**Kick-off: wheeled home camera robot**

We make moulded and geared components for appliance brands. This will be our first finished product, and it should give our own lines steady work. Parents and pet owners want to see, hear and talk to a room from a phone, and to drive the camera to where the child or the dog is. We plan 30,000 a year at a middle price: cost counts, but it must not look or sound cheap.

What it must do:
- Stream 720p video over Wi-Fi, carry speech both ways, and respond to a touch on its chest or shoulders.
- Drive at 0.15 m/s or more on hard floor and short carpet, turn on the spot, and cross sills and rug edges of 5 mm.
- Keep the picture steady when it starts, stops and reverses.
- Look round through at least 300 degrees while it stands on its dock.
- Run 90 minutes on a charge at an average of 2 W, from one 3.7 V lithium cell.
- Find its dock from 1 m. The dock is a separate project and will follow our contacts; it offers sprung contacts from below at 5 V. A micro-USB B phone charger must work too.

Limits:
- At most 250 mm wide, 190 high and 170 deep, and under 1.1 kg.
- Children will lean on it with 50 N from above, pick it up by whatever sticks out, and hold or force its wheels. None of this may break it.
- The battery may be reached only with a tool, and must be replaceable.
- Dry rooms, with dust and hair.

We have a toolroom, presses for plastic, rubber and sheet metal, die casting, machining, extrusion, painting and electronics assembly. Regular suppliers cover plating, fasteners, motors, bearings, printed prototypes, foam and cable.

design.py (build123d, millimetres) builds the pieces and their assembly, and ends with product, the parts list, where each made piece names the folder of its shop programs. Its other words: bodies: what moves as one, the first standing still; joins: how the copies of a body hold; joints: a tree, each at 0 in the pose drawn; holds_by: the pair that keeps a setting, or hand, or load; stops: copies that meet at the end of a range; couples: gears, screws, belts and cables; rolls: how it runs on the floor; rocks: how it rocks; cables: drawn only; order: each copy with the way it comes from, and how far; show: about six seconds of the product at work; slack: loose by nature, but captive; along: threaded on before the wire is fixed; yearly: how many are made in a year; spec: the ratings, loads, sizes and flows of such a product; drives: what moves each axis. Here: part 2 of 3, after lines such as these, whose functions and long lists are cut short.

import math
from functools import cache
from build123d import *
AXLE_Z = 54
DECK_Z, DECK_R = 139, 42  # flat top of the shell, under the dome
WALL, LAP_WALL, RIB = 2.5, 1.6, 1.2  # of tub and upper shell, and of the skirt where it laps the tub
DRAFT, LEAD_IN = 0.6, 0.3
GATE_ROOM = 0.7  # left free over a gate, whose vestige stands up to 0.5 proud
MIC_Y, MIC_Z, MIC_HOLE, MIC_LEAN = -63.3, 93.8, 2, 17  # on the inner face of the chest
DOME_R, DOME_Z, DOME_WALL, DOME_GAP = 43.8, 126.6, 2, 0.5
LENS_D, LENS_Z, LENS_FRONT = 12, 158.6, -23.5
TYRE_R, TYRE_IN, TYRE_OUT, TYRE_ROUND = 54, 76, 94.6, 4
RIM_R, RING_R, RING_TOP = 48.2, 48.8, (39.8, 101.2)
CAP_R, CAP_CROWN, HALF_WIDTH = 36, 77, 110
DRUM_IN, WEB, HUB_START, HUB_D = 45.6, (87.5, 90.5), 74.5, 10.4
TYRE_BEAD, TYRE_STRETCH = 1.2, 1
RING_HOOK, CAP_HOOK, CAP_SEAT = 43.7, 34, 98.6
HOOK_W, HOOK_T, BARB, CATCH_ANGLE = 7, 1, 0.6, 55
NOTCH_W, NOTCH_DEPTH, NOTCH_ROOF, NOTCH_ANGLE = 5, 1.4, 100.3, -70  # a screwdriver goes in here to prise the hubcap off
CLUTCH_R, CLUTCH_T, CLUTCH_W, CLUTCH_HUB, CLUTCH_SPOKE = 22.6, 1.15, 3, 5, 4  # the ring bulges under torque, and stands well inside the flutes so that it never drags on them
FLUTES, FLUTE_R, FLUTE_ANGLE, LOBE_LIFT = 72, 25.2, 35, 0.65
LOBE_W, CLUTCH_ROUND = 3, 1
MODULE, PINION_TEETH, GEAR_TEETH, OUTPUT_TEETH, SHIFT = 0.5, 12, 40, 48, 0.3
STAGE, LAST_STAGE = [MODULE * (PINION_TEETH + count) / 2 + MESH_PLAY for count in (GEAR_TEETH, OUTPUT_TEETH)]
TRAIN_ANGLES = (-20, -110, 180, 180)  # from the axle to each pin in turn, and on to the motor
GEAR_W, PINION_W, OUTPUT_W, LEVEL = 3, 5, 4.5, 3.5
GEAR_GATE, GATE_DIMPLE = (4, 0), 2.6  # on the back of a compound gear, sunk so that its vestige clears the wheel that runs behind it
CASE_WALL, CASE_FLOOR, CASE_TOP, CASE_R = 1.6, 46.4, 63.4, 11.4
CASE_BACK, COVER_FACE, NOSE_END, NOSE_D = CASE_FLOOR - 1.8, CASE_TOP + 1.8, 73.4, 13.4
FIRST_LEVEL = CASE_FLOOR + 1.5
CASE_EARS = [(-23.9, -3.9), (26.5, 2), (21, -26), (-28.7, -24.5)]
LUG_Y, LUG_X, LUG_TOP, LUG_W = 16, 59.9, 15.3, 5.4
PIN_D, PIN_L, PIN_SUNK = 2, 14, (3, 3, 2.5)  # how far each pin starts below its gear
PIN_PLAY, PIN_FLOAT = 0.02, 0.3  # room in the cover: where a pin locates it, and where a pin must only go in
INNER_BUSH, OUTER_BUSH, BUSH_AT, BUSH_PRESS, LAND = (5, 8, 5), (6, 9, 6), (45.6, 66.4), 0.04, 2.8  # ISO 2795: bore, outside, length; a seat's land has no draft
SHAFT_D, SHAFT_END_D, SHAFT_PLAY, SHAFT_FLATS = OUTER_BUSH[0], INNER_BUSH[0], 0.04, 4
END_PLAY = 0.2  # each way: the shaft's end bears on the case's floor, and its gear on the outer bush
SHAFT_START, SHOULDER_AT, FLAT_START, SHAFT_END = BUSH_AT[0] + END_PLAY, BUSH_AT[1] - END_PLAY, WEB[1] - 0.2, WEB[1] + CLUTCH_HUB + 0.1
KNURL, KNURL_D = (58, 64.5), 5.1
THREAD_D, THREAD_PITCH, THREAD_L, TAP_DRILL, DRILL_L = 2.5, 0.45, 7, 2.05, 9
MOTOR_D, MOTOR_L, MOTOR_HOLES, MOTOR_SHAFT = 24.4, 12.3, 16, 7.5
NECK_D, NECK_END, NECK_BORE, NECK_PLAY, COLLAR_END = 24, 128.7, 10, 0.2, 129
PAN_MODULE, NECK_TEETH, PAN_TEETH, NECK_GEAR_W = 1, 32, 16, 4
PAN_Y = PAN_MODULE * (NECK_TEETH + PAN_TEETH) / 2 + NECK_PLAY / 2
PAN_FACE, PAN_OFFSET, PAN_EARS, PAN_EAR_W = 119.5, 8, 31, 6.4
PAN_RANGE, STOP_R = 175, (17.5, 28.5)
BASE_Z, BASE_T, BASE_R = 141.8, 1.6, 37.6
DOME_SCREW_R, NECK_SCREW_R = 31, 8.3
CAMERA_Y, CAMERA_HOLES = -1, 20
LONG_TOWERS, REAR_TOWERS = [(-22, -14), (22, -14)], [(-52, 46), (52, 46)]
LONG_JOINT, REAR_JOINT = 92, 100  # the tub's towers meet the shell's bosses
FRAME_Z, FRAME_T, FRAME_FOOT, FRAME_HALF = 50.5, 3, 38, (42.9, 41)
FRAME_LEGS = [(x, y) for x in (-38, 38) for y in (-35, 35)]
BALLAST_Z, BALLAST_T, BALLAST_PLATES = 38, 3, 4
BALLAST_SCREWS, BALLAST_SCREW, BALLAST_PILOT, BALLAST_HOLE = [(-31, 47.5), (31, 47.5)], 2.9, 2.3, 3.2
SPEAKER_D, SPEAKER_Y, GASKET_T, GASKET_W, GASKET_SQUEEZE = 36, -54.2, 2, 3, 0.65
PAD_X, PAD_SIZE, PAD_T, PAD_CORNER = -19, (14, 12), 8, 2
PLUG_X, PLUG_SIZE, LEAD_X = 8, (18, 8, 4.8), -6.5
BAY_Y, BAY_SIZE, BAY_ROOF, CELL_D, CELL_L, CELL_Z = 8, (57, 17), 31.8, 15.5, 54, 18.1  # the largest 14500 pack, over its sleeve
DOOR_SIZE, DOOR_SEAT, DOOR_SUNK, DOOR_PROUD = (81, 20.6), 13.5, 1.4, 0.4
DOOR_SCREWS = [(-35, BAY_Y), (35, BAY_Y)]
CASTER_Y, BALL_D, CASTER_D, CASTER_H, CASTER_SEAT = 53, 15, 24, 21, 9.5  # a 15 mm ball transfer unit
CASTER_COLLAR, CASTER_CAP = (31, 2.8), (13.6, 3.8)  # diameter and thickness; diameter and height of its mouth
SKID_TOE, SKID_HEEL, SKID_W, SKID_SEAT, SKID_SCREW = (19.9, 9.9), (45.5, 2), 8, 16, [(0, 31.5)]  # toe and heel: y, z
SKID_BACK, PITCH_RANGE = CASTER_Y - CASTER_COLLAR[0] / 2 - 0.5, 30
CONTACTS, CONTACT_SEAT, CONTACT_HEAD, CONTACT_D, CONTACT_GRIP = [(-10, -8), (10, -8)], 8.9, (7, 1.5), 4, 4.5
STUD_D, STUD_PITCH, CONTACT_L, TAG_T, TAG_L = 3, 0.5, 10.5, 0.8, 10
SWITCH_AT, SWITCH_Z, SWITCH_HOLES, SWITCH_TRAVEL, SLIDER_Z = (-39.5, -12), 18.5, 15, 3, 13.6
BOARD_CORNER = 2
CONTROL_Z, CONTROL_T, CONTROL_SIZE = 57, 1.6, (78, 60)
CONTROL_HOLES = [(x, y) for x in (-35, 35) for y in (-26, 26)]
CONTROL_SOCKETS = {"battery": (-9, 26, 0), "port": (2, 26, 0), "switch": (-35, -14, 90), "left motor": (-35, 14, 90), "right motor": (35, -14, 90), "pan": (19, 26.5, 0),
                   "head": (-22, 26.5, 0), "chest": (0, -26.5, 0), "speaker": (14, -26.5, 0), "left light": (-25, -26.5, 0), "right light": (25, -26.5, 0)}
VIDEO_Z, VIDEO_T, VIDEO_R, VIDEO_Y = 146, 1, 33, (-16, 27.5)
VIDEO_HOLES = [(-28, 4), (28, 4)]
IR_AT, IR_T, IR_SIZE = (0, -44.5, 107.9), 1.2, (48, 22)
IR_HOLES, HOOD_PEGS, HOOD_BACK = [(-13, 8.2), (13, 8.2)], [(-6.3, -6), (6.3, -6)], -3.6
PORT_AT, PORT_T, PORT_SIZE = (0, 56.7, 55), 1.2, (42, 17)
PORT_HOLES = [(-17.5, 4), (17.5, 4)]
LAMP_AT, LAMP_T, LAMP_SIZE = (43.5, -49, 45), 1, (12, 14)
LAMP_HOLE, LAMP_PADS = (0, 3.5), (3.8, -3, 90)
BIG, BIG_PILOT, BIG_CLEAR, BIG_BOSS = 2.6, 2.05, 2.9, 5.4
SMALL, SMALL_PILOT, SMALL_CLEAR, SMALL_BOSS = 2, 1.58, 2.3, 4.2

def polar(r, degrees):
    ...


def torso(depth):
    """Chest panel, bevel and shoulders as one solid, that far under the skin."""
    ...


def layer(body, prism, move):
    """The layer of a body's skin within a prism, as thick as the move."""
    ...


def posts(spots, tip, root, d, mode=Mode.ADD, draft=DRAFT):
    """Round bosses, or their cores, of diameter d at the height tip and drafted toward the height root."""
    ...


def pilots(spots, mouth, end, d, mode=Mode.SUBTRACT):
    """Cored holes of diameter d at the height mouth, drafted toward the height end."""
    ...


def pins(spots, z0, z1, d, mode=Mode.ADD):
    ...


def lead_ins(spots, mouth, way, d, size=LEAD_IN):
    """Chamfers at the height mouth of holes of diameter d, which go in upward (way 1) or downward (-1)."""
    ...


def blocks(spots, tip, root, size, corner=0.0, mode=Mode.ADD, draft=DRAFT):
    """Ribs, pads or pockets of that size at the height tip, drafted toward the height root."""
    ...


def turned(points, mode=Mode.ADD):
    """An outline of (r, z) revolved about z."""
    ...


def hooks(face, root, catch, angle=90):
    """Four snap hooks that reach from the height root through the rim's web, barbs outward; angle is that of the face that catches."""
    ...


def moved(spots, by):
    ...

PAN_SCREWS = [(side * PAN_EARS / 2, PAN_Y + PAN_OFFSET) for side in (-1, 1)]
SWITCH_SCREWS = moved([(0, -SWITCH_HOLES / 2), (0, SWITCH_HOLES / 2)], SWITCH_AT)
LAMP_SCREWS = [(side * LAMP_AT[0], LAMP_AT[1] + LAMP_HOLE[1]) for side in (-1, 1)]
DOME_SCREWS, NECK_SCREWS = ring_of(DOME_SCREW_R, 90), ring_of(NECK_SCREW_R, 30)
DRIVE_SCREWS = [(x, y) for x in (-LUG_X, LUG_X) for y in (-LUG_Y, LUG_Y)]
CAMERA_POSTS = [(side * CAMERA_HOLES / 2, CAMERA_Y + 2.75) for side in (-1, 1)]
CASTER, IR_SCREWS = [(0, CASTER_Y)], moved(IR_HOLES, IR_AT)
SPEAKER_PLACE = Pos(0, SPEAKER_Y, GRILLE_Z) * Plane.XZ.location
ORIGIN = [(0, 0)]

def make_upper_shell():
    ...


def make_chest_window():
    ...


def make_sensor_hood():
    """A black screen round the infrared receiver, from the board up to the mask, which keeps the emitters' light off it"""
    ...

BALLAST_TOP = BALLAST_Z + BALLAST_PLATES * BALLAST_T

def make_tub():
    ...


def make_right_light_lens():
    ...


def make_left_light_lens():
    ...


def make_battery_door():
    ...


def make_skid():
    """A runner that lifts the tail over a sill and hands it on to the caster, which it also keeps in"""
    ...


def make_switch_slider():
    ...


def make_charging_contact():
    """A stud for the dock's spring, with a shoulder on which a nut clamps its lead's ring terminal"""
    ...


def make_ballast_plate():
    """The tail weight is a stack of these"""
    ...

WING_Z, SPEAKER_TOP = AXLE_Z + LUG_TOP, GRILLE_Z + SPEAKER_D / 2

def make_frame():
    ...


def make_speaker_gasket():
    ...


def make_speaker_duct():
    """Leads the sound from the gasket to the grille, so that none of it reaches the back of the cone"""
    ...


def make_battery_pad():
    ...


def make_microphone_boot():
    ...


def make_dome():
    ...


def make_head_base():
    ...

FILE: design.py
# ---------------------------------------------------------------- gears
def teeth(module, count, shift=0.0):
    """An involute gear of 20 degrees, with a tooth on +x and 0.14 module of backlash to a pair."""
    pitch, angle = module * count / 2, math.radians(20)
    base, tip, root = pitch * math.cos(angle), pitch + module * (1 + shift), pitch - module * (1.25 - shift)
    involute = lambda a: math.tan(a) - a
    half = lambda r: math.degrees((math.pi / 2 + 2 * shift * math.tan(angle) - 0.07) / count + involute(angle) - involute(math.acos(min(base / r, 1))))
    start = max(base, root)
    radii = [start, start + 0.4 * (tip - start), tip]
    edges = []
    for k in range(count):
        at = 360 * k / count
        edges.append(Edge.make_three_point_arc(*[polar(r, at - half(r)) for r in radii]))
        edges.append(Edge.make_line(polar(tip, at - half(tip)), polar(tip, at + half(tip))))
        edges.append(Edge.make_three_point_arc(*[polar(r, at + half(r)) for r in radii[::-1]]))
        gap = [polar(start, at + half(start)), polar(root, at + half(start) + 0.3), polar(root, at + 360 / count - half(start) - 0.3), polar(start, at + 360 / count - half(start))]
        gap = gap if start - root > 0.05 else gap[::3]
        edges += [Edge.make_line(a, b) for a, b in zip(gap, gap[1:])]
    return Face(Wire(edges))


def meshed(turn, count, way, other):
    """How a gear with other teeth is turned, which lies toward way from a gear of count teeth that is turned by turn."""
    return way + 180 + 180 / other + (way - turn) * count / other


def train():
    """The places (x, y) and turns of the third, second and first compound gear and of the motor's pinion."""
    places, x, y, turn, count = [], 0, 0, 0, OUTPUT_TEETH
    for way, step in zip(TRAIN_ANGLES, (LAST_STAGE, STAGE, STAGE, STAGE)):
        dx, dy = polar(step, way)
        x, y, turn, count = x + dx, y + dy, meshed(turn, count, way, PINION_TEETH), GEAR_TEETH
        places.append(((x, y), turn))
    return places


PINS, MOTOR_AT = [place for place, _ in train()[:3]], train()[3][0]
LEVELS = [FIRST_LEVEL + LEVEL * k for k in (2, 1, 0)]
PIN_STARTS = [level - sunk for level, sunk in zip(LEVELS, PIN_SUNK)]
MOTOR_SCREWS = moved([(0, -MOTOR_HOLES / 2), (0, MOTOR_HOLES / 2)], MOTOR_AT)
OUTPUT_LEVEL, PINION_LEVEL = FIRST_LEVEL + 3 * LEVEL, FIRST_LEVEL - 0.6


def make_motor_pinion():
    """Its bore is blind, so that it is pressed on until the motor's shaft bottoms."""
    bore = CASE_BACK + MOTOR_SHAFT - PINION_LEVEL
    with BuildPart() as pinion:
        extrude(teeth(MODULE, PINION_TEETH, SHIFT), amount=bore + 1)
        pins(ORIGIN, 0, bore, PIN_D - 0.06, mode=Mode.SUBTRACT)
        lead_ins(ORIGIN, 0, 1, PIN_D - 0.06)
    return pinion.part


def make_compound_gear():
    with BuildPart() as gear:
        extrude(teeth(MODULE, PINION_TEETH, SHIFT), amount=GEAR_W + PINION_W)
        extrude(teeth(MODULE, GEAR_TEETH, -SHIFT), amount=GEAR_W)
        pins(ORIGIN, 0, GEAR_W + PINION_W, PIN_D + 0.12, mode=Mode.SUBTRACT)
        lead_ins(ORIGIN, 0, 1, PIN_D + 0.12)
        posts([GEAR_GATE], GATE_ROOM, 0, GATE_DIMPLE, mode=Mode.SUBTRACT)
    return gear.part


def make_middle_gear():
    """The same gear in acetal, so that each mesh runs acetal on nylon."""
    return make_compound_gear()


def make_output_gear():
    """It is pressed on up to the shaft's shoulder. Its hub bears on the outer bush; the gated end stands clear of the inner one."""
    low, high = BUSH_AT[0] + INNER_BUSH[2] + END_PLAY + GATE_ROOM - OUTPUT_LEVEL, SHOULDER_AT - OUTPUT_LEVEL
    with BuildPart() as gear:
        extrude(teeth(MODULE, OUTPUT_TEETH, -SHIFT), amount=OUTPUT_W)
        pins(ORIGIN, 1.8, OUTPUT_W, MODULE * OUTPUT_TEETH - 4.6, mode=Mode.SUBTRACT)
        posts(ORIGIN, low, 0, 7.7)
        posts(ORIGIN, high, 0, 7.7)
        grip, free = KNURL_D / 2 - 0.045, KNURL_D / 2 + 0.03
        turned([(0, low), (free + 0.09, low), (free, -0.4), (grip, 0), (grip, 6), (free, 6.4), (free + 0.01, high - 0.2), (free + 0.2, high), (0, high)], mode=Mode.SUBTRACT)
    return gear.part


def make_neck_gear():
    """It also keeps the neck in its collar."""
    with BuildPart() as gear:
        extrude(teeth(PAN_MODULE, NECK_TEETH), amount=NECK_GEAR_W)
        pins(ORIGIN, NECK_GEAR_W, NECK_GEAR_W + 1.4, NECK_BORE + 1.9)
        pins(ORIGIN, 0, NECK_GEAR_W - 2, 2 * NECK_SCREW_R + 7.4, mode=Mode.SUBTRACT)
        pins(ORIGIN, 0, NECK_GEAR_W + 2, NECK_BORE, mode=Mode.SUBTRACT)
        pins(NECK_SCREWS, 0, NECK_GEAR_W, SMALL_CLEAR, mode=Mode.SUBTRACT)
    return gear.part


def make_pan_pinion():
    with BuildPart() as pinion:
        extrude(teeth(PAN_MODULE, PAN_TEETH), amount=NECK_GEAR_W + 1)
        with BuildSketch():
            Circle(5.1)
            Circle(3.9, mode=Mode.SUBTRACT)
        extrude(amount=3, mode=Mode.SUBTRACT)
        with BuildSketch():  # the motor's 5 mm shaft with two flats
            Circle(2.47)
            Rectangle(2.9, 6, mode=Mode.INTERSECT)
        extrude(amount=NECK_GEAR_W + 1, mode=Mode.SUBTRACT)
    return pinion.part


# ---------------------------------------------------------------- wheel drive
def case_outline(r, z):
    with BuildSketch(Plane.XY.offset(z)) as outline:
        Polygon((-1.5, 2), MOTOR_AT, PINS[1], PINS[0], (1.5, 2), align=None)
        offset(amount=r)
    return outline.sketch


def lug_pilots():
    top = LUG_TOP + 1
    with BuildPart() as holes:
        with BuildSketch(Plane.XZ.offset(-top)):
            with Locations((-LUG_Y, LUG_X), (LUG_Y, LUG_X)):
                Circle(BIG_PILOT / 2)
        extrude(amount=top - LUG_TOP + 7, taper=DRAFT)
    return holes.part


def make_gearcase():
    with BuildPart() as case:
        extrude(case_outline(CASE_R + CASE_WALL + 0.1, CASE_TOP), amount=CASE_BACK - CASE_TOP, taper=DRAFT)
        posts(CASE_EARS, CASE_BACK, CASE_TOP, SMALL_BOSS + 0.2)
        blocks([(-LUG_Y, LUG_TOP - 6.55), (LUG_Y, LUG_TOP - 6.55)], 2 * LUG_X - CASE_TOP, CASE_TOP, (LUG_W, 13))
        extrude(case_outline(CASE_R + 0.1, CASE_TOP), amount=CASE_FLOOR - CASE_TOP, taper=DRAFT, mode=Mode.SUBTRACT)
        seat, mouth, r = BUSH_AT[0], BUSH_AT[0] + INNER_BUSH[2], INNER_BUSH[1] / 2
        posts(ORIGIN, mouth, CASE_FLOOR, 2 * r + 4)
        turned([(0, seat), (r, seat), (r, seat + LAND), (r + 0.04, mouth - 0.4), (r + LEAD_IN, mouth), (0, mouth)], mode=Mode.SUBTRACT)
        for place, level, start in zip(PINS, LEVELS, PIN_STARTS):
            posts([place], level - 0.15, CASE_FLOOR, 4.1)
            pins([place], start, CASE_TOP, PIN_D - 0.02, mode=Mode.SUBTRACT)
            lead_ins([place], level - 0.15, -1, PIN_D - 0.02)
        pins([MOTOR_AT], CASE_BACK, CASE_FLOOR, 6.3, mode=Mode.SUBTRACT)
        pins(MOTOR_SCREWS, CASE_BACK, CASE_FLOOR, SMALL_CLEAR, mode=Mode.SUBTRACT)
        pilots(CASE_EARS, CASE_TOP, CASE_TOP - 9, SMALL_PILOT)
        add(lug_pilots(), mode=Mode.SUBTRACT)
    return case.part


def make_gear_cover():
    with BuildPart() as lip:  # it locates the cover, and has a gap for the output gear
        extrude(case_outline(CASE_R - 0.05, CASE_TOP), amount=-1.2)
        chamfer(lip.edges().group_by(Axis.Z)[0], 0.4)
        extrude(case_outline(CASE_R - 1.25, CASE_TOP), amount=-1.2, mode=Mode.SUBTRACT)
        with Locations((0, CASE_R, CASE_TOP - 1)):
            Box(24, 2 * CASE_R + 4, 2, mode=Mode.SUBTRACT)
    with BuildPart() as cover:
        extrude(case_outline(CASE_R + CASE_WALL + 0.1, CASE_TOP), amount=COVER_FACE - CASE_TOP)
        pins(CASE_EARS, CASE_TOP, COVER_FACE, SMALL_BOSS + 0.6)
        add(lip.part)
        posts(ORIGIN, NOSE_END, COVER_FACE, NOSE_D - 0.1)
        posts(PINS[:1], PIN_STARTS[0] + PIN_L + 1.1, COVER_FACE, 4.6)
        seat, r, hole = BUSH_AT[1] + OUTER_BUSH[2], OUTER_BUSH[1] / 2, SHAFT_D / 2 + 0.5
        turned([(0, CASE_TOP), (r + 0.35, CASE_TOP), (r + 0.25, BUSH_AT[1] - 0.5), (r + 0.04, BUSH_AT[1]), (r, seat - LAND), (r, seat), (hole, seat), (hole, NOSE_END), (0, NOSE_END)], mode=Mode.SUBTRACT)
        lows, ends = [level + GEAR_W + PINION_W + 0.25 for level in LEVELS], [start + PIN_L + 0.1 for start in PIN_STARTS]
        for place, low in zip(PINS, lows):
            posts([place], low, CASE_TOP, 4.6)
        for k, play in ((0, PIN_PLAY), (2, PIN_FLOAT)):  # the third gear's pin locates the cover; the first gear's, which bears 2 N, has room all round
            posts([PINS[k]], ends[k], lows[k], PIN_D + play, mode=Mode.SUBTRACT)
            lead_ins([PINS[k]], lows[k], 1, PIN_D + play + 0.06, 2 * LEAD_IN)  # a funnel, which finds a pin that leans by 3 degrees
        for depth, lean, width in ((ends[1] - lows[1], DRAFT, PIN_D + PIN_PLAY + 0.06), (2 * LEAD_IN + 0.1, 45, PIN_D + 0.08 + 4 * LEAD_IN)):
            with BuildSketch(Plane.XY.offset(lows[1])):  # the second gear's pin clocks the cover, in a slot that points at the third's; then the slot's funnel
                with Locations(PINS[1]):
                    SlotCenterToCenter(PIN_FLOAT, width, rotation=TRAIN_ANGLES[1])
            extrude(amount=depth, taper=lean, mode=Mode.SUBTRACT)
        pins(CASE_EARS, CASE_TOP, COVER_FACE, SMALL_CLEAR, mode=Mode.SUBTRACT)
    return cover.part


def make_wheel_shaft():
    """The wheel turns on it against one shoulder; the flats beyond drive the clutch."""
    end, body, knurl, length = (SHAFT_END_D - SHAFT_PLAY) / 2, (SHAFT_D - SHAFT_PLAY) / 2, KNURL_D / 2, SHAFT_END - SHAFT_START
    outline = [(0, SHAFT_START), (end - LEAD_IN, SHAFT_START), (end, SHAFT_START + LEAD_IN), (end, KNURL[0]), (knurl, KNURL[0]), (knurl, SHOULDER_AT), (body, SHOULDER_AT),
               (body, WEB[0] - 0.15), (body - 0.15, WEB[0]), (end, WEB[0]), (end, SHAFT_END - LEAD_IN), (end - LEAD_IN, SHAFT_END), (0, SHAFT_END)]
    with BuildPart() as shaft:
        turned(moved(outline, (0, -SHAFT_START)))
        with Locations(*[(side * (SHAFT_FLATS / 2 + 1), 0, FLAT_START - SHAFT_START) for side in (-1, 1)]):
            Box(2, SHAFT_D, length, align=(Align.CENTER, Align.CENTER, Align.MIN), mode=Mode.SUBTRACT)
        pins(ORIGIN, length - THREAD_L, length, THREAD_D, mode=Mode.SUBTRACT)
        turned([(0, length), (TAP_DRILL / 2, length), (TAP_DRILL / 2, length - DRILL_L), (0, length - DRILL_L - 0.37)], mode=Mode.SUBTRACT)
    return shaft.part


# ---------------------------------------------------------------- wheel
WEB_MID = sum(WEB) / 2


def tyre_seat(start, grow=0.0):
    """The rim's face under the tyre, with the groove for the tyre's bead"""
    r = RIM_R + grow
    return [(r + 0.18, start), (r, WEB_MID - 2), (r - TYRE_BEAD, WEB_MID - 0.9), (r - TYRE_BEAD, WEB_MID + 0.9), (r, WEB_MID + 2), (r + 0.1, TYRE_OUT)]


def make_tyre():
    with BuildPart() as tyre:
        with BuildSketch(Plane.XZ) as section:
            with BuildLine():
                Polyline((TYRE_R - 0.15, TYRE_IN), (TYRE_R, (TYRE_IN + TYRE_OUT) / 2), (TYRE_R - 0.15, TYRE_OUT), *tyre_seat(TYRE_IN, -TYRE_STRETCH)[::-1], close=True)
            make_face()
            fillet(section.vertices().filter_by(lambda v: TYRE_R - 0.2 < v.X < TYRE_R - 0.1), TYRE_ROUND)
        revolve(axis=Axis.Z)
    return tyre.part


def hook_slots():
    with BuildSketch(Plane.XY.offset(WEB[0])) as slots:
        for face in (RING_HOOK, CAP_HOOK):
            with PolarLocations(face + 0.05 - 1, 4):
                Rectangle(2, HOOK_W + 0.3)
    return slots.sketch


FLANK = math.tan(math.radians(FLUTE_ANGLE))


def make_rim():
    lip, r, web_r = TYRE_IN + 0.3, SHAFT_D / 2 + 0.02, SHAFT_END_D / 2 + 0.05
    with BuildPart() as rim:
        turned([(r + 0.4, HUB_START), (HUB_D / 2, HUB_START), (HUB_D / 2 + 0.15, WEB[0]), (DRUM_IN - 0.9, WEB[0]), (DRUM_IN - 0.2, WEB[0] - 1.5), (DRUM_IN, lip), *tyre_seat(lip),
                (DRUM_IN + 0.05, TYRE_OUT), (DRUM_IN - 0.05, WEB[1] + 1.2), (DRUM_IN - 0.9, WEB[1]), (web_r, WEB[1]), (web_r, WEB[0]), (r, WEB[0]),
                (r, WEB[0] - LAND), (r + 0.08, HUB_START + LAND), (r + 0.08, HUB_START + 0.4)])
        with BuildPart(mode=Mode.PRIVATE) as rib:
            blocks([((DRUM_IN + HUB_D / 2) / 2, 0)], WEB[0] - 10, WEB[0], (DRUM_IN - HUB_D / 2 + 1, RIB + 0.2))
        with PolarLocations(0, 8, start_angle=22.5):
            add(rib.part)
        with BuildSketch(Plane.XY.offset(WEB[1])):  # the clutch's fluted ring
            depth = math.pi * FLUTE_R / FLUTES * FLANK
            Circle(FLUTE_R + depth + 1.6)
            Polygon(*[polar(FLUTE_R + depth * (1 - k % 2), 180 * k / FLUTES) for k in range(2 * FLUTES)], align=None, mode=Mode.SUBTRACT)
        extrude(amount=CLUTCH_W)
        extrude(hook_slots(), amount=WEB[1] - WEB[0], mode=Mode.SUBTRACT)
    return rim.part


def make_clutch():
    tip, hub = FLUTE_R + LOBE_LIFT, SHAFT_END_D + 4
    half = LOBE_W / 2
    with BuildPart() as clutch:
        with BuildSketch() as ring:
            Circle(CLUTCH_R + CLUTCH_T / 2)
            Circle(CLUTCH_R - CLUTCH_T / 2, mode=Mode.SUBTRACT)
            Rectangle(CLUTCH_SPOKE, 2 * CLUTCH_R)
            with PolarLocations(0, 2):
                Polygon((CLUTCH_R, -half), (tip - half * FLANK, -half), (tip, 0), (tip - half * FLANK, half), (CLUTCH_R, half), align=None)
            fillet(ring.vertices().filter_by(lambda v: abs(v.Y) > half / 2 and math.hypot(v.X, v.Y) < CLUTCH_R + CLUTCH_T), CLUTCH_ROUND)  # the roots of spokes and lobes
        extrude(amount=CLUTCH_W)
        pins(ORIGIN, 0, CLUTCH_HUB, hub)
        with BuildSketch():
            Circle(SHAFT_END_D / 2 + 0.02)
            Rectangle(SHAFT_FLATS + 0.06, hub, mode=Mode.INTERSECT)
        extrude(amount=CLUTCH_HUB, mode=Mode.SUBTRACT)
        lead_ins(ORIGIN, 0, 1, SHAFT_FLATS + 0.4, 0.6)
    return clutch.part


CAP_EDGE = HALF_WIDTH - CAP_CROWN + math.sqrt(CAP_CROWN**2 - CAP_R**2)


def make_gold_ring():
    with BuildPart() as ring:
        with BuildSketch(Plane.XZ):
            with BuildLine():
                RadiusArc((RING_R, TYRE_OUT + 0.6), RING_TOP, -40)
                Polyline(RING_TOP, (CAP_R + 0.5, CAP_EDGE), (CAP_R + 0.45, CAP_SEAT), (CAP_R - 1.1, CAP_SEAT), (CAP_R - 1.1, CAP_SEAT - 1.3), (CAP_R + 1.8, CAP_SEAT - 1.3), (CAP_R + 2, CAP_EDGE - 1.6),
                         (RING_TOP[0] - 0.3, CAP_EDGE - 1.4), (RING_HOOK - 1.4, TYRE_OUT + 2.1), (RING_HOOK - 1.3, TYRE_OUT), (RING_R, TYRE_OUT), (RING_R, TYRE_OUT + 0.6))
            make_face()
        revolve(axis=Axis.Z)
        hooks(RING_HOOK, TYRE_OUT, WEB[0] - 0.15)
    return ring.part


def make_hubcap():
    inner, crown = CAP_HOOK - 1.3, CAP_CROWN - DOME_WALL
    under = (inner, HALF_WIDTH - CAP_CROWN + math.sqrt(crown**2 - inner**2))
    with BuildPart() as cap:
        with BuildSketch(Plane.XZ):
            with BuildLine():
                RadiusArc((CAP_R, CAP_EDGE), (0, HALF_WIDTH), -CAP_CROWN)
                Line((0, HALF_WIDTH), (0, HALF_WIDTH - DOME_WALL))
                RadiusArc((0, HALF_WIDTH - DOME_WALL), under, crown)
                Polyline(under, (inner + 0.05, CAP_SEAT), (CAP_R + 0.05, CAP_SEAT), (CAP_R, CAP_EDGE))
            make_face()
        revolve(axis=Axis.Z)
        with BuildPart(mode=Mode.PRIVATE) as notch:
            blocks([(CAP_R, 0)], CAP_EDGE + 2, CAP_SEAT - 1, (2 * NOTCH_DEPTH, NOTCH_W))
            blocks([(CAP_R - 2, 0)], NOTCH_ROOF, CAP_SEAT - 1, (4, NOTCH_W - 0.4))
        add(notch.part, rotation=(0, 0, NOTCH_ANGLE), mode=Mode.SUBTRACT)
        hooks(CAP_HOOK, CAP_SEAT, WEB[0] + 0.05, CATCH_ANGLE)  # their ramps draw cap and ring tight, and let go when the cap is prised off the wheel screw
    return cap.part


# ---------------------------------------------------------------- boards
def plain_board(size, thickness, holes, windows=()):
    with BuildPart() as board:
        with BuildSketch():
            RectangleRounded(*size, BOARD_CORNER)
            with Locations(*holes):
                Circle(1.1, mode=Mode.SUBTRACT)
            for x, y, d in windows:
                with Locations((x, y)):
                    Circle(d / 2, mode=Mode.SUBTRACT)
        extrude(amount=thickness)
    return board.part


CONTROL_WINDOWS = [(*p, 11) for p in LONG_TOWERS]
VIDEO_WINDOWS = [(*p, 7.6) for p in CAMERA_POSTS]
IR_WINDOWS = [(*p, RIB) for p in HOOD_PEGS]


def make_control_board():
    return plain_board(CONTROL_SIZE, CONTROL_T, CONTROL_HOLES, CONTROL_WINDOWS)


def make_infrared_board():
    return plain_board(IR_SIZE, IR_T, IR_HOLES, IR_WINDOWS)


def make_port_board():
    return plain_board(PORT_SIZE, PORT_T, PORT_HOLES)


def make_light_board():
    return plain_board(LAMP_SIZE, LAMP_T, [LAMP_HOLE])


def video_outline():
    """A disc, cut to clear the lens recess and the dome's three bosses."""
    front, back = VIDEO_Y
    half = [(20, front), (23, front + 6), (VIDEO_R - 2, front + 6), (VIDEO_R, 0), (VIDEO_R - 1, 9), (26, 20), (18, back)]
    return half + [(-x, y) for x, y in half[::-1]]


def make_video_board():
    with BuildPart() as board:
        with BuildSketch():
            Polygon(*video_outline(), align=None)
        extrude(amount=VIDEO_T)
        pins(VIDEO_HOLES, 0, VIDEO_T, 2.2, mode=Mode.SUBTRACT)
        pins(CAMERA_POSTS, 0, VIDEO_T, VIDEO_WINDOWS[0][2], mode=Mode.SUBTRACT)
    return board.part


# ---------------------------------------------------------------- bought parts
def screw(d, length, head, high, point):
    with BuildPart() as part:
        turned([(0, -length), (point[0] / 2, -length), (d / 2, point[1] - length), (d / 2, 0), (head / 2, 0), (head / 2, 0.5 * high), (0.32 * head, high), (0, high)])
        with Locations((0, 0, high)):
            Box(0.5 * head, 0.12 * head, high, mode=Mode.SUBTRACT)
            Box(0.12 * head, 0.5 * head, high, mode=Mode.SUBTRACT)
    return part.part


def make_tapping_screw(d, length):
    return screw(d, length, 1.9 * d, 0.83 * d, (0.2 * d, 0.8 * d))


def make_motor_screw():
    return screw(2, 4, 4, 1.6, (1.5, 0.24))


def make_wheel_screw():
    return screw(THREAD_D, 6, 5, 2.1, (1.9, 0.3))


def make_washer():
    with BuildPart() as washer:
        turned([(1.35, 0), (3, 0), (3, 0.5), (1.35, 0.5)])
    return washer.part


def make_nut():
    with BuildPart() as nut:
        with BuildSketch():
            RegularPolygon(5.5 / 2, 6, major_radius=False)
            Circle(STUD_D / 2, mode=Mode.SUBTRACT)
        extrude(amount=2.4)
    return nut.part


def make_ring_terminal():
    """Crimped on a charging lead, which leaves it toward -y"""
    with BuildPart() as tag:
        with BuildSketch():
            Circle(2.9)
            Rectangle(2.6, TAG_L - 4, align=(Align.CENTER, Align.MAX))
            Circle(STUD_D / 2 + 0.1, mode=Mode.SUBTRACT)
        extrude(amount=TAG_T)
        with Locations((0, 2.5 - TAG_L, 1.4)):
            Cylinder(1.5, 5, rotation=(90, 0, 0))
    return tag.part


def make_bush(size):
    """As fitted"""
    a, b, length = size[0] / 2 + 0.01, (size[1] + BUSH_PRESS) / 2, size[2]
    with BuildPart() as bush:
        turned([(a + LEAD_IN, 0), (b - LEAD_IN, 0), (b, LEAD_IN), (b, length - LEAD_IN), (b - LEAD_IN, length), (a + LEAD_IN, length), (a, length - LEAD_IN), (a, LEAD_IN)])
    return bush.part


def make_caster():
    """The ball stands on z = 0; the small balls that it runs on aren't drawn"""
    r, collar, under = CASTER_D / 2, CASTER_COLLAR[0] / 2, CASTER_SEAT - CASTER_COLLAR[1]
    with BuildPart() as case:
        turned([(0, CASTER_CAP[1]), (CASTER_CAP[0] / 2, CASTER_CAP[1]), (r, under), (collar, under), (collar, CASTER_SEAT), (r, CASTER_SEAT), (r, CASTER_H - 4), (r - 4, CASTER_H), (0, CASTER_H)])
        with Locations((0, 0, BALL_D / 2)):
            Sphere(BALL_D / 2 + 0.03, mode=Mode.SUBTRACT)
    return case.part


def make_caster_ball():
    with BuildPart() as ball:
        Sphere(BALL_D / 2)
    return ball.part


def make_gear_pin():
    with BuildPart() as pin:
        pins(ORIGIN, 0, PIN_L, PIN_D)
        chamfer(pin.edges().filter_by(GeomType.CIRCLE), 0.2)
    return pin.part


def make_wheel_motor():
    """RF-300 can, its face on z = 0"""
    with BuildPart() as can:
        pins(ORIGIN, -MOTOR_L, 0, MOTOR_D)
        fillet(can.edges().filter_by(GeomType.CIRCLE), 0.6)
        pins(ORIGIN, -MOTOR_L - 0.8, 1.7, 6.15)
        with Locations((-8.5, 0, -MOTOR_L - 0.75), (8.5, 0, -MOTOR_L - 0.75)):
            Box(0.5, 2, 1.5)
        pins(ORIGIN, -MOTOR_L, 2, PIN_D + 0.06, mode=Mode.SUBTRACT)
        pins([(0, -MOTOR_HOLES / 2), (0, MOTOR_HOLES / 2)], -3.2, 0, 2, mode=Mode.SUBTRACT)
    return can.part


def make_wheel_rotor():
    with BuildPart() as rotor:
        pins(ORIGIN, 0.1 - MOTOR_L, MOTOR_SHAFT, PIN_D)
        chamfer(rotor.edges().filter_by(GeomType.CIRCLE), 0.2)
    return rotor.part


def make_pan_motor():
    """24BYJ48, its shaft on the origin and its face on z = 0"""
    ears = moved(PAN_SCREWS, (0, -PAN_Y))
    with BuildPart() as motor:
        pins([(0, PAN_OFFSET)], -19, 0, 24)
        with BuildSketch(Plane.XY.offset(-0.8)):
            with Locations((0, PAN_OFFSET)):
                SlotCenterToCenter(PAN_EARS, PAN_EAR_W)
        extrude(amount=0.8)
        with Locations((0, PAN_OFFSET + 12, -9)):
            Box(14.6, 6, 16)
        pins(ORIGIN, 0, 1.5, 8)
        pins(ORIGIN, -4, 1.5, 5.06, mode=Mode.SUBTRACT)
        pins(ears, -1, 0, 3, mode=Mode.SUBTRACT)
    return motor.part


def make_pan_motor_shaft():
    with BuildPart() as shaft:
        pins(ORIGIN, -3.95, NECK_END - NECK_GEAR_W - 0.5 - PAN_FACE, 5)
        with BuildSketch():
            Circle(2.5)
            Rectangle(3, 6, mode=Mode.INTERSECT)
        extrude(amount=10)
    return shaft.part


def make_camera_module():
    """Sensor board with its M12 x 0.5 lens holder; the back of the board on z = 0"""
    holes = [(-CAMERA_HOLES / 2, 0), (CAMERA_HOLES / 2, 0)]
    with BuildPart() as camera:
        with BuildSketch():
            RectangleRounded(25, 14.6, 3)
        extrude(amount=1)
        with BuildSketch(Plane.XY.offset(1)):
            SlotCenterToCenter(CAMERA_HOLES, 4.4)
        extrude(amount=2)
        with Locations((0, 0, 3.5)):
            Box(14.6, 14.6, 5)
        pins(ORIGIN, 6, 12.5, 14)
        pins(ORIGIN, 2, 12.5, LENS_D, mode=Mode.SUBTRACT)
        pins(holes, 0, 3, SMALL_CLEAR, mode=Mode.SUBTRACT)
    return camera.part


LENS_L = 17


def make_lens():
    """M12 x 0.5 barrel, its front on z = 0."""
    r = LENS_D / 2
    with BuildPart() as barrel_:
        turned([(0, -LENS_L), (r - 0.4, -LENS_L), (r, 0.4 - LENS_L), (r, -0.4), (r - 0.4, 0), (4.7, 0), (4.7, -0.4), (4.1, -0.4), (3.1, -0.9), (3.5, -1.15), (3.5, -2), (0, -2)])
    return barrel_.part


def make_lens_glass():
    with BuildPart() as glass:
        pins(ORIGIN, -2, 0, 6.96)
        with Locations((0, 0, -8.4)):
            Sphere(8, rotation=(90, 0, 0), mode=Mode.INTERSECT)
    return glass.part


def make_antenna():
    with BuildPart() as antenna:
        with BuildSketch():
            RectangleRounded(30, 7, 1)
        extrude(amount=0.3)
    return antenna.part


def make_speaker():
    """Its face on z = 0, the magnet behind"""
    r = SPEAKER_D / 2
    with BuildPart() as speaker:
        turned([(0, -0.8), (5, -1.6), (r - 3, -0.6), (r - 3, 0), (r, 0), (r, -2), (r - 3.6, -2), (9, -4), (9, -6.5), (0, -6.5)])
    return speaker.part


def make_microphone():
    with BuildPart() as capsule:
        pins(ORIGIN, 1, 3.7, 6)
    return capsule.part


def make_battery():
    with BuildPart() as pack:
        pins(ORIGIN, -CELL_L / 2, CELL_L / 2, CELL_D)
        fillet(pack.edges().filter_by(GeomType.CIRCLE), 1.5)
    return pack.part


def make_battery_connector():
    """The pack's plug in its receptacle"""
    with BuildPart() as connector:
        Box(*PLUG_SIZE, align=(Align.CENTER, Align.CENTER, Align.MIN))
        chamfer(connector.edges().filter_by(Axis.X), 0.4)
    return connector.part

def make_switch():
    """SS-12F15, knob downward, its plate on z = 0"""
    holes = moved(SWITCH_SCREWS, (-SWITCH_AT[0], -SWITCH_AT[1]))
    with BuildPart() as switch:
        with BuildSketch():
            SlotCenterToCenter(SWITCH_HOLES - 0.6, 5.6, rotation=90)
        extrude(amount=0.5)
        with Locations((0, 0, 2.75)):
            Box(5.6, 10.6, 5.5)
        with Locations((0, -3, 6.5), (0, 0, 6.5), (0, 3, 6.5)):
            Box(1.4, 0.5, 2.4)
        with Locations((0, 0, 1)):
            Box(3.1, 3 + SWITCH_TRAVEL, 2, mode=Mode.SUBTRACT)
        pins(holes, 0, 0.5, 2.2, mode=Mode.SUBTRACT)
    return switch.part


def make_switch_knob():
    with BuildPart() as knob:
        with Locations((0, 0, -1)):
            Box(3, 3, 5.9)
    return knob.part


def foil(prism, move):
    """Copper tape that lies on the inner face of the shell."""
    return layer(torso(WALL).moved(Location(Vector(move) * 0.1)), prism, move)


def make_shoulder_foil():
    return foil(Solid.make_box(6.5, 44, 30, Plane((53.5, -22, 110))), (0, 0, -0.2))


def make_chest_foil():
    return foil(Solid.make_box(14, 30, 18, Plane((19.5, -75, 102))), (0, 0.15, 0))


# ---------------------------------------------------------------- places
SIDES = {"left": -1, "right": 1}  # as seen from the front
DRIVES = [Plane((0, 0, AXLE_Z), x_dir=(0, side, 0), z_dir=(side, 0, 0)).location for side in SIDES.values()]
TURNS = [turn for _, turn in train()]
UNDER = Rot(180, 0, 0)
FACING = Plane.XZ.location  # own z looks forward
MIC_PLACE = Pos(0, MIC_Y, MIC_Z) * Rot(-90 - MIC_LEAN, 0, 0)
SLIDER_AT = Pos(SWITCH_AT[0], SWITCH_AT[1] - SWITCH_TRAVEL / 2, 0)
NECK_GEAR_Z, TAG_Z = NECK_END - NECK_GEAR_W, CONTACT_SEAT + CONTACT_GRIP
PAN_TURN = Rot(0, 0, meshed(0, NECK_TEETH, 90, PAN_TEETH))


def at(spots, z, turn=Location()):
    return [Pos(x, y, z) * turn for x, y in spots]


def in_drives(places):
    return [drive * place for drive in DRIVES for place in places]


def copies(places, piece):
    return [place * piece for place in places]


if __name__ == "__main__":
    board_screw, short_screw, case_screw = make_tapping_screw(SMALL, 6), make_tapping_screw(SMALL, 5), make_tapping_screw(SMALL, 8)
    frame_screw, foil_pad, compound_gear = make_tapping_screw(BIG, 8), make_shoulder_foil(), make_compound_gear()
    assembly = Compound(children=[
        Location() * make_tub(),  # Tub-1
        Location() * make_upper_shell(),  # Upper shell-1
        Location() * make_chest_window(),  # Chest window-1
        Location() * make_left_light_lens(),  # Left light lens-1
        Location() * make_right_light_lens(),  # Right light lens-1
        Location() * make_frame(),  # Frame-1
        *copies([Pos(0, 0, BALLAST_Z + k * BALLAST_T) for k in range(BALLAST_PLATES)], make_ballast_plate()),  # Ballast plate
        Location() * make_skid(),  # Skid-1
        Pos(0, CASTER_Y, 0) * make_caster(),  # Caster-1
        Pos(0, CASTER_Y, BALL_D / 2) * make_caster_ball(),  # Caster ball-1
        Location() * make_battery_door(),  # Battery door-1
        Pos(0, BAY_Y, CELL_Z) * Rot(0, 90, 0) * make_battery(),  # Battery-1
        Pos(PLUG_X, BAY_Y, BAY_ROOF - PLUG_SIZE[2]) * make_battery_connector(),  # Battery connector-1
        Pos(PAD_X, BAY_Y, BAY_ROOF - PAD_T) * make_battery_pad(),  # Battery pad-1
        *copies(at(CONTACTS, CONTACT_SEAT), make_charging_contact()),  # Charging contact
        *copies(at(CONTACTS, TAG_Z), make_ring_terminal()),  # Ring terminal
        *copies(at(CONTACTS, TAG_Z + TAG_T), make_nut()),  # Contact nut
        Pos(*SWITCH_AT, SWITCH_Z) * make_switch(),  # Switch-1
        SLIDER_AT * Pos(0, 0, SWITCH_Z) * make_switch_knob(),  # Switch knob-1
        SLIDER_AT * Pos(0, 0, SLIDER_Z + 0.1) * make_switch_slider(),  # Switch slider-1
        SPEAKER_PLACE * make_speaker(),  # Speaker-1
        SPEAKER_PLACE * make_speaker_gasket(),  # Speaker gasket-1
        SPEAKER_PLACE * make_speaker_duct(),  # Speaker duct-1
        MIC_PLACE * make_microphone_boot(),  # Microphone boot-1
        MIC_PLACE * make_microphone(),  # Microphone-1
        *copies([Location(), Rot(0, 0, 180)], foil_pad),  # Shoulder foil
        Location() * make_chest_foil(),  # Chest foil-1
        Pos(0, 0, CONTROL_Z) * make_control_board(),  # Control board-1
        Pos(IR_AT) * make_infrared_board(),  # Infrared board-1
        Location() * make_sensor_hood(),  # Sensor hood-1
        Pos(PORT_AT) * make_port_board(),  # Port board-1
        *copies([Pos(side * LAMP_AT[0], LAMP_AT[1], LAMP_AT[2] + LAMP_T) * Rot(0, 180, 0) for side in SIDES.values()], make_light_board()),  # Light board
        *copies(DRIVES, make_gearcase()),  # Gearcase
        *copies(DRIVES, make_gear_cover()),  # Gear cover
        *copies(in_drives([Pos(0, 0, BUSH_AT[0])]), make_bush(INNER_BUSH)),  # Bush
        *copies(in_drives([Pos(0, 0, BUSH_AT[1])]), make_bush(OUTER_BUSH)),  # Outer bush
        *copies(in_drives([Pos(*place, z) for place, z in zip(PINS, PIN_STARTS)]), make_gear_pin()),  # Gear pin
        *copies(in_drives([Pos(*MOTOR_AT, CASE_BACK)]), make_wheel_motor()),  # Wheel motor
        *copies(in_drives([Pos(*MOTOR_AT, CASE_BACK)]), make_wheel_rotor()),  # Wheel rotor
        *copies(in_drives([Pos(*MOTOR_AT, PINION_LEVEL) * Rot(0, 0, TURNS[3])]), make_motor_pinion()),  # Motor pinion
        *copies(in_drives([Pos(*PINS[k], LEVELS[k]) * Rot(0, 0, TURNS[k]) for k in (2, 0)]), compound_gear),  # Compound gear
        *copies(in_drives([Pos(*PINS[1], LEVELS[1]) * Rot(0, 0, TURNS[1])]), make_middle_gear()),  # Middle gear
        *copies(in_drives([Pos(0, 0, OUTPUT_LEVEL)]), make_output_gear()),  # Output gear
        *copies(in_drives([Pos(0, 0, SHAFT_START)]), make_wheel_shaft()),  # Wheel shaft
        *copies(DRIVES, make_rim()),  # Rim
        *copies(in_drives([Pos(0, 0, WEB[1])]), make_clutch()),  # Clutch
        *copies(DRIVES, make_tyre()),  # Tyre
        *copies(DRIVES, make_gold_ring()),  # Gold ring
        *copies(DRIVES, make_hubcap()),  # Hubcap
        Location() * make_head_base(),  # Head base-1
        Location() * make_dome(),  # Dome-1
        Pos(0, 0, VIDEO_Z) * make_video_board(),  # Video board-1
        Pos(0, CAMERA_Y, LENS_Z) * FACING * make_camera_module(),  # Camera module-1
        Pos(0, LENS_FRONT, LENS_Z) * FACING * make_lens(),  # Lens-1
        Pos(0, LENS_FRONT, LENS_Z) * FACING * make_lens_glass(),  # Lens glass-1
        Pos(0, VIDEO_Y[0] - 8, BASE_Z + BASE_T) * make_antenna(),  # Antenna-1
        Pos(0, 0, NECK_GEAR_Z) * make_neck_gear(),  # Neck gear-1
        Pos(0, PAN_Y, PAN_FACE) * make_pan_motor(),  # Pan motor-1
        Pos(0, PAN_Y, PAN_FACE) * PAN_TURN * make_pan_motor_shaft(),  # Pan motor shaft-1
        Pos(0, PAN_Y, NECK_GEAR_Z - 0.5) * PAN_TURN * make_pan_pinion(),  # Pan pinion-1
        *copies(at(LONG_TOWERS, LONG_JOINT - 1.8, UNDER) + at(REAR_TOWERS, REAR_JOINT - 1.8, UNDER), make_tapping_screw(BIG, 10)),  # Shell screw
        *copies(at(BALLAST_SCREWS, BALLAST_TOP), make_tapping_screw(BALLAST_SCREW, 19)),  # Ballast screw
        *copies(at(FRAME_LEGS, FRAME_FOOT + FRAME_T) + at(DRIVE_SCREWS, WING_Z + FRAME_T) + at(PAN_SCREWS, PAN_FACE - 0.8, UNDER), frame_screw),  # Frame screw
        *copies(at(CONTROL_HOLES, CONTROL_Z + CONTROL_T) + at(IR_SCREWS, IR_AT[2], UNDER) + at(moved(PORT_HOLES, PORT_AT), PORT_AT[2] + PORT_T), board_screw),  # Small screw
        *copies(at(LAMP_SCREWS, LAMP_AT[2] + LAMP_T) + at(SKID_SCREW, SKID_SEAT + 1.6) + at(DOOR_SCREWS, DOOR_SEAT - 1.4, UNDER), board_screw),  # Small screw
        *copies(at(VIDEO_HOLES, VIDEO_Z + VIDEO_T) + at(SWITCH_SCREWS, SWITCH_Z + 0.5), short_screw),  # Short screw
        *copies(in_drives(at(CASE_EARS, COVER_FACE)) + at(DOME_SCREWS, BASE_Z, UNDER) + at(NECK_SCREWS, NECK_END - 2, UNDER), case_screw),  # Case screw
        *copies([Pos(x, CAMERA_Y - 3, LENS_Z) * FACING for x, _ in CAMERA_POSTS], case_screw),  # Case screw
        *copies(in_drives(at(MOTOR_SCREWS, CASE_FLOOR)), make_motor_screw()),  # Motor screw
        *copies(in_drives([Pos(0, 0, SHAFT_END)]), make_washer()),  # Wheel washer
        *copies(in_drives([Pos(0, 0, SHAFT_END + 0.5)]), make_wheel_screw()),  # Wheel screw
    ])


# ---------------------------------------------------------------- product
def made(folder, material, finish, **more):
    return {"folder": folder, "material": material, "finish": finish, **more}


def bought(name, material, finish, grams, **more):
    return {"bought": name, "material": material, "finish": finish, "grams": grams, **more}


def named(piece, first, last=None):
    return [f"{piece}-{k}" for k in range(first, (last or first) + 1)]


def put(what, way, travel, **more):
    return {"put": what if isinstance(what, list) else [what], "from": list(way), "travel": travel, **more}


def lead(d, colour, *points, body="body"):
    """A cable through points (x, y, z) on the body, or (x, y, z, other body)."""
    spots = [Vector(*p[:3]) for p in points]
    ways = [(spots[min(k + 1, len(spots) - 1)] - spots[max(k - 1, 0)]).normalized() for k in range(len(spots))]
    return {"d": d, "finish": colour + " plastic", "through": [[p[3] if len(p) > 3 else body, list(spot), list(way)] for p, spot, way in zip(points, spots, ways)]}


def loom(d, colours, *points, across=0):
    """Cores side by side, one for each colour; across is the direction of their row in degrees from x, or one such for each point."""
    rows = across if isinstance(across, list) else [across] * len(points)
    shifts = [[polar((k - (len(colours) - 1) / 2) * (d + 0.05), row) for row in rows] for k in range(len(colours))]
    return [lead(d, colour, *[(p[0] + dx, p[1] + dy, *p[2:]) for p, (dx, dy) in zip(points, shift)]) for colour, shift in zip(colours, shifts)]


def plug(name, aside=0.0):
    """The last two points of a lead that comes down into a socket of the control board."""
    x, y, turn = CONTROL_SOCKETS[name]
    dx, dy = polar(aside, turn)
    return (x + dx, y + dy, CONTROL_Z + 10), (x + dx, y + dy, CONTROL_Z + CONTROL_T)


def socket(origin, thickness, place, rise=8):
    """The first two points of a lead that leaves a socket of a small board."""
    x, y = origin[0] + place[0], origin[1] + place[1]
    return (x, y, origin[2] + thickness), (x, y, origin[2] + thickness + rise)


def under(place):
    """The same for a socket under the infrared board."""
    return socket(IR_AT, 0, place, -8)


UP, DOWN, FRONT = (0, 0, 1), (0, 0, -1), (0, -1, 0)
WHITE, GOLD, BLUE = "#eef0ea plastic", "#b08d1e paint", "#3f9be6 plastic"
PAIR, CORES = ["red", "black"], ["red", "black", "yellow", "green", "blue", "white", "orange", "grey", "brown", "purple"]
MOTOR = "DC can motor RF-300, 3.7 V 1 W, 7500 rpm, stall 1.8 mN m at 0.6 A, with knurled shaft, two M2 holes 16 apart and suppression capacitor"
STEPPER = "geared stepper motor 24BYJ48, 64:1, 5 V 1 W, 29 mN m"  # run on the cell, it gives 16 mN m
SWITCH = "slide switch SS-12F15 with detent, 0.5 A"
LENS = "wide-angle board camera lens M12 x 0.5, 1.8 mm"  # on this sensor it sees 90 by 59 degrees
BALL_UNIT = "ball caster: ball transfer unit with 15 mm ball, 24 mm seat and 31 mm collar"
FOIL = "self-adhesive copper foil tape, touch electrode"
MOTOR_BACK, MOTOR_Z = CASE_BACK - MOTOR_L - 1.5, AXLE_Z + MOTOR_AT[1]
PLUG_ENDS, PLUG_Z = (PLUG_X - PLUG_SIZE[0] / 2, PLUG_X + PLUG_SIZE[0] / 2), BAY_ROOF - PLUG_SIZE[2] / 2

bodies, joints, couples, joins, drives, drive_groups, wheel_steps = {"body": ["Tub-1"]}, [], [], [], [], [], []
for n, (name, side) in enumerate(SIDES.items(), 1):
    out, back = (side, 0, 0), (-side, 0, 0)
    one = lambda piece: f"{piece}-{n}"
    (first, third), (inner_bush, outer_bush), gear_pins = named("Compound gear", 2 * n - 1, 2 * n), (one("Bush"), one("Outer bush")), named("Gear pin", 3 * n - 2, 3 * n)
    wheel = f"{name} wheel"
    bodies[wheel] = [one(p) for p in ("Wheel shaft", "Output gear", "Clutch", "Rim", "Tyre", "Gold ring", "Hubcap", "Wheel washer", "Wheel screw")]
    joints.append({"name": wheel, "type": "hinge", "on": "body", "moves": wheel, "at": [side * (TYRE_IN + TYRE_OUT) / 2, 0, AXLE_Z], "axis": [1, 0, 0]})
    driver, mate, count = wheel, one("Output gear"), OUTPUT_TEETH
    for link, parts, (x, y), level in zip(("third gear", "second gear", "first gear", "rotor"), ([third], [one("Middle gear")], [first], [one("Motor pinion"), one("Wheel rotor")]), PINS + [MOTOR_AT], LEVELS + [FIRST_LEVEL]):
        link = f"{name} {link}"
        bodies[link] = parts
        joints.append({"name": link, "type": "hinge", "on": "body", "moves": link, "at": [side * level, side * x, AXLE_Z + y], "axis": [1, 0, 0]})
        couples.append({"follows": link, "drive": driver, "ratio": -count / PINION_TEETH, "between": [parts[0], mate]})
        driver, mate, count = link, parts[0], GEAR_TEETH
    # The speed is the free-running one, 0.29 m/s; at the rated torque it is three quarters of that.
    drives.append({"joint": wheel, "by": [one("Wheel motor"), one("Wheel rotor")], "rated": 0.035, "peak": 0.15, "speed": 300})
    # Bushes and pins are also captive: a bush between its seat and the output gear, a pin in two blind holes. Rotor shaft, wheel shaft and contacts are knurled.
    joins += [[inner_bush, one("Gearcase"), "press"], [outer_bush, one("Gear cover"), "press"], *[[pin, one("Gearcase"), "press"] for pin in gear_pins],
              [one("Motor pinion"), one("Wheel rotor"), "press"], [one("Output gear"), one("Wheel shaft"), "press"],
              [one("Tyre"), one("Rim"), "press"],  # the tyre is drawn free, and is stretched over the rim until its bead drops into the groove
              [one("Wheel screw"), one("Wheel shaft"), "glue"],  # wheel and motor screws have a dry locking patch, and can be undone
              *[[motor_screw, one("Wheel motor"), "glue"] for motor_screw in named("Motor screw", 2 * n - 1, 2 * n)],
              [one("Gold ring"), one("Rim"), "snap"], [one("Hubcap"), one("Rim"), "snap"], [f"{name.title()} light lens-1", "Tub-1", "glue"],
              [one("Charging contact"), "Tub-1", "press"], [one("Shoulder foil"), "Upper shell-1", "glue"]]
    drive_groups += [
        {"group": f"{name} shaft", "steps": [{"put": [one("Wheel shaft")]}, put(one("Output gear"), back, 25)]},
        {"group": f"{name} cover", "steps": [{"put": [one("Gear cover")]}, put(outer_bush, back, 20)]},
        {"group": f"{name} drive", "steps": [
            {"put": [one("Gearcase")]}, put([inner_bush, *gear_pins], out, 22), put([one("Wheel motor"), one("Wheel rotor")], back, 12), put(named("Motor screw", 2 * n - 1, 2 * n), out, 24),
            put(one("Motor pinion"), out, 20), put(first, out, 20), put(one("Middle gear"), out, 20), put(third, out, 20), put(f"@{name} shaft", out, 22), put(f"@{name} cover", out, 36),
            put(named("Case screw", 4 * n - 3, 4 * n), out, 12)]}]
    wheel_steps += [
        {"group": wheel, "steps": [{"put": [one("Rim")]}, put(one("Tyre"), out, 24), put(one("Gold ring"), out, 14)]},
        put("@" + wheel, out, 26), put(one("Clutch"), out, 14), put(one("Wheel washer"), out, 15), put(one("Wheel screw"), out, 22), put(one("Hubcap"), out, 18)]

product = {
    "name": "Two-wheeled home camera robot",
    "yearly": 30000,
    "pieces": {
        "Tub": made("tub", "ABS", WHITE),
        "Upper shell": made("upper_shell", "ABS", WHITE),
        "Chest window": made("chest_window", "PC", "#39434a plastic"),
        "Left light lens": made("left_light_lens", "PC", BLUE),
        "Right light lens": made("right_light_lens", "PC", BLUE),
        "Frame": made("frame", "ABS", "light grey plastic"),
        "Ballast plate": made("ballast_plate", "steel DC01", "zinc steel"),
        "Skid": made("skid", "acetal (POM)", WHITE),
        "Battery door": made("battery_door", "ABS", WHITE),
        "Battery pad": made("battery_pad", "foam", "black foam"),
        "Charging contact": made("charging_contact", "brass C260", "nickel", threads=[{"male": True, "d": STUD_D, "pitch": STUD_PITCH, "from": [0, 0, CONTACT_L], "to": [0, 0, CONTACT_GRIP + STUD_PITCH]}]),
        "Switch slider": made("switch_slider", "ABS", "#c9ccc8 plastic"),
        "Speaker gasket": made("speaker_gasket", "foam", "black foam"),
        "Speaker duct": made("speaker_duct", "ABS", "black plastic"),
        "Sensor hood": made("sensor_hood", "ABS", "black plastic"),
        "Microphone boot": made("microphone_boot", "rubber EPDM", "black rubber"),
        "Control board": made("control_board", "FR4", "green plastic"),
        "Infrared board": made("infrared_board", "FR4", "black plastic"),
        "Port board": made("port_board", "FR4", "green plastic"),
        "Light board": made("light_board", "FR4", "green plastic"),
        "Video board": made("video_board", "FR4", "black plastic"),
        "Gearcase": made("gearcase", "acetal (POM)", "#e6dfc4 plastic"),  # it bears the bushes' oil and press fit, and the motor's heat
        "Gear cover": made("gear_cover", "acetal (POM)", "#e6dfc4 plastic"),
        "Motor pinion": made("motor_pinion", "acetal (POM)", "white plastic"),
        "Compound gear": made("compound_gear", "PA6", "#d9cfa8 plastic"),
        "Middle gear": made("middle_gear", "acetal (POM)", "white plastic"),
        "Output gear": made("output_gear", "acetal (POM)", "white plastic"),
        "Wheel shaft": made("wheel_shaft", "free-cutting steel 11SMnPb30", "steel", threads=[{"male": False, "d": THREAD_D, "pitch": THREAD_PITCH, "from": [0, 0, SHAFT_END - SHAFT_START], "to": [0, 0, SHAFT_END - SHAFT_START - THREAD_L]}]),
        "Clutch": made("clutch", "acetal (POM)", "white plastic"),
        "Rim": made("rim", "ABS", "#2b3033 plastic"),
        "Tyre": made("tyre", "TPE", "#33393d rubber"),
        "Gold ring": made("gold_ring", "ABS", GOLD),
        "Hubcap": made("hubcap", "ABS", WHITE),
        "Head base": made("head_base", "ABS", WHITE),
        "Dome": made("dome", "ABS", WHITE),
        "Neck gear": made("neck_gear", "acetal (POM)", "white plastic"),
        "Pan pinion": made("pan_pinion", "PA6", "#d9cfa8 plastic"),
        "Wheel motor": bought(MOTOR, "steel", "zinc steel", 21.5, threads=[{"male": False, "d": 2, "pitch": 0.4, "from": [0, y, 0], "to": [0, y, -3.2]} for y in (-MOTOR_HOLES / 2, MOTOR_HOLES / 2)]),
        "Wheel rotor": bought(MOTOR, "steel", "steel", 0.5),  # only its shaft is drawn
        "Pan motor": bought(STEPPER, "steel", "zinc steel", 25),
        "Pan motor shaft": bought(STEPPER, "brass", "brass", 2),
        "Battery": bought("lithium-ion battery pack 14500, 3.7 V 1000 mAh, with protection circuit, thermistor and plug", "steel", "blue plastic", 23),
        "Battery connector": bought("wire-to-wire connector, 3-way, 2 mm pitch, 2 A, keyed", "PA6", "white plastic", 0.6),
        "Caster": bought(BALL_UNIT, "steel", "zinc steel", 27),
        "Caster ball": bought(BALL_UNIT, "steel", "chrome", 14),
        "Bush": bought("oil-filled sintered bronze bush ISO 2795, 5 x 8 x 5", "sintered bronze", "bronze", 1),
        "Outer bush": bought("oil-filled sintered bronze bush ISO 2795, 6 x 9 x 6", "sintered bronze", "bronze", 1.4),
        "Ring terminal": bought("crimp ring terminal M3 for 0.5 mm2 wire, tinned", "copper", "tin", 0.3),
        "Switch": bought(SWITCH, "steel", "zinc steel", 1),
        "Switch knob": bought(SWITCH, "PA6", "black plastic", 0.1),
        "Speaker": bought("speaker 36 mm, 8 ohm 1 W", "steel", "black plastic", 9),
        "Microphone": bought("digital (PDM) electret microphone 6 x 2.7 mm, 3 V", "aluminium", "aluminium", 0.3),
        "Camera module": bought("camera module OV2640, 720p, 0.15 W, with M12 lens holder and 24-pin flat cable of 45 mm", "PC", "black plastic", 3,
                                threads=[{"male": False, "d": LENS_D, "pitch": 0.5, "from": [0, 0, 12.5], "to": [0, 0, 2]}]),
        "Lens": bought(LENS, "PC", "black plastic", 3, threads=[{"male": True, "d": LENS_D, "pitch": 0.5, "from": [0, 0, -4], "to": [0, 0, -LENS_L]}]),
        "Lens glass": bought(LENS, "glass", "#1d2622 glass", 0.3),
        "Antenna": bought("self-adhesive flexible antenna 2.4 GHz with U.FL lead", "PET", "black plastic", 0.3),
        "Shoulder foil": bought(FOIL, "copper", "copper", 0.2, flexible=True),
        "Chest foil": bought(FOIL, "copper", "copper", 0.2, flexible=True),
        "Gear pin": {"bought": f"ISO2338 {PIN_D}x{PIN_L}"},
        "Shell screw": {"bought": "TAPPING 2.6x10"},
        "Ballast screw": {"bought": "TAPPING 2.9x19"},
        "Frame screw": {"bought": "TAPPING 2.6x8"},
        "Small screw": {"bought": "TAPPING 2x6"},
        "Short screw": {"bought": "TAPPING 2x5"},
        "Case screw": {"bought": "TAPPING 2x8"},
        "Motor screw": {"bought": "ISO7045 M2x4"},
        "Wheel screw": {"bought": "ISO7045 M2.5x6"},
        "Contact nut": {"bought": "ISO4032 M3"},
        "Wheel washer": {"bought": "ISO7089 M2.5"},
    },
    "bodies": {
        **bodies,
        "head": ["Head base-1", "Dome-1", "Video board-1", "Camera module-1", "Lens-1", "Lens glass-1", "Antenna-1", "Neck gear-1", *named("Short screw", 1, 2), *named("Case screw", 9, 16)],
        "pan pinion": ["Pan pinion-1", "Pan motor shaft-1"],
        "slider": ["Switch slider-1", "Switch knob-1"],
        "caster ball": ["Caster ball-1"],
    },
    "joins": joins + [
        ["Lens-1", "Camera module-1", "glue"],  # it is screwed in to focus, and then locked with a dab of lacquer
        ["Chest window-1", "Upper shell-1", "glue"], ["Chest foil-1", "Upper shell-1", "glue"], ["Antenna-1", "Head base-1", "glue"],
        ["Speaker gasket-1", "Speaker-1", "glue"], ["Speaker gasket-1", "Speaker duct-1", "glue"], ["Battery pad-1", "Tub-1", "glue"], ["Microphone-1", "Microphone boot-1", "press"],
        ["Microphone boot-1", "Upper shell-1", "glue"], ["Pan pinion-1", "Pan motor shaft-1", "press"], ["Switch slider-1", "Switch knob-1", "press"],
        ["Caster-1", "Tub-1", "press"],
    ],
    "joints": joints + [
        {"name": "head pan", "type": "hinge", "on": "body", "moves": "head", "at": [0, 0, DECK_Z], "axis": [0, 0, 1], "range": [-PAN_RANGE, PAN_RANGE]},
        {"name": "pan pinion", "type": "hinge", "on": "body", "moves": "pan pinion", "at": [0, PAN_Y, PAN_FACE], "axis": [0, 0, 1]},
        {"name": "power switch", "type": "slide", "on": "body", "moves": "slider", "at": [*SWITCH_AT, SWITCH_Z], "axis": [0, 1, 0], "range": [0, SWITCH_TRAVEL], "holds_by": ["Switch-1", "Switch knob-1"]},
        {"name": "caster", "type": "ball", "on": "body", "moves": "caster ball", "at": [0, CASTER_Y, BALL_D / 2], "axis": [0, 0, 1], "slack": True},
    ],
    "stops": [{"joint": "head pan", "at": end, "between": ["Head base-1", "Upper shell-1"]} for end in (-PAN_RANGE, PAN_RANGE)]
    + [{"joint": "power switch", "at": end, "between": ["Switch knob-1", "Switch-1"]} for end in (0, SWITCH_TRAVEL)],
    "couples": couples + [{"follows": "pan pinion", "drive": "head pan", "ratio": -NECK_TEETH / PAN_TEETH, "between": ["Pan pinion-1", "Neck gear-1"]}],
    "drives": drives + [{"joint": "head pan", "by": ["Pan motor-1", "Pan motor shaft-1"], "rated": 0.03, "peak": 0.03, "speed": 30}],
    "rolls": {"along": [0, -1, 0], "wheels": [["left wheel", "Tyre-1"], ["right wheel", "Tyre-2"]]},
    # The caster takes the reaction of driving forward. The body's centre of mass lies 13.5 behind the axle, and its 0.094 N m hold the tail down against the 0.07 of reversing or braking.
    # When the wheels are locked at full speed it nods forward by 14 degrees on its tyres, and falls back.
    "rocks": {"axis": [1, 0, 0], "centre": [0, 0, AXLE_Z], "range": [0, PITCH_RANGE]},
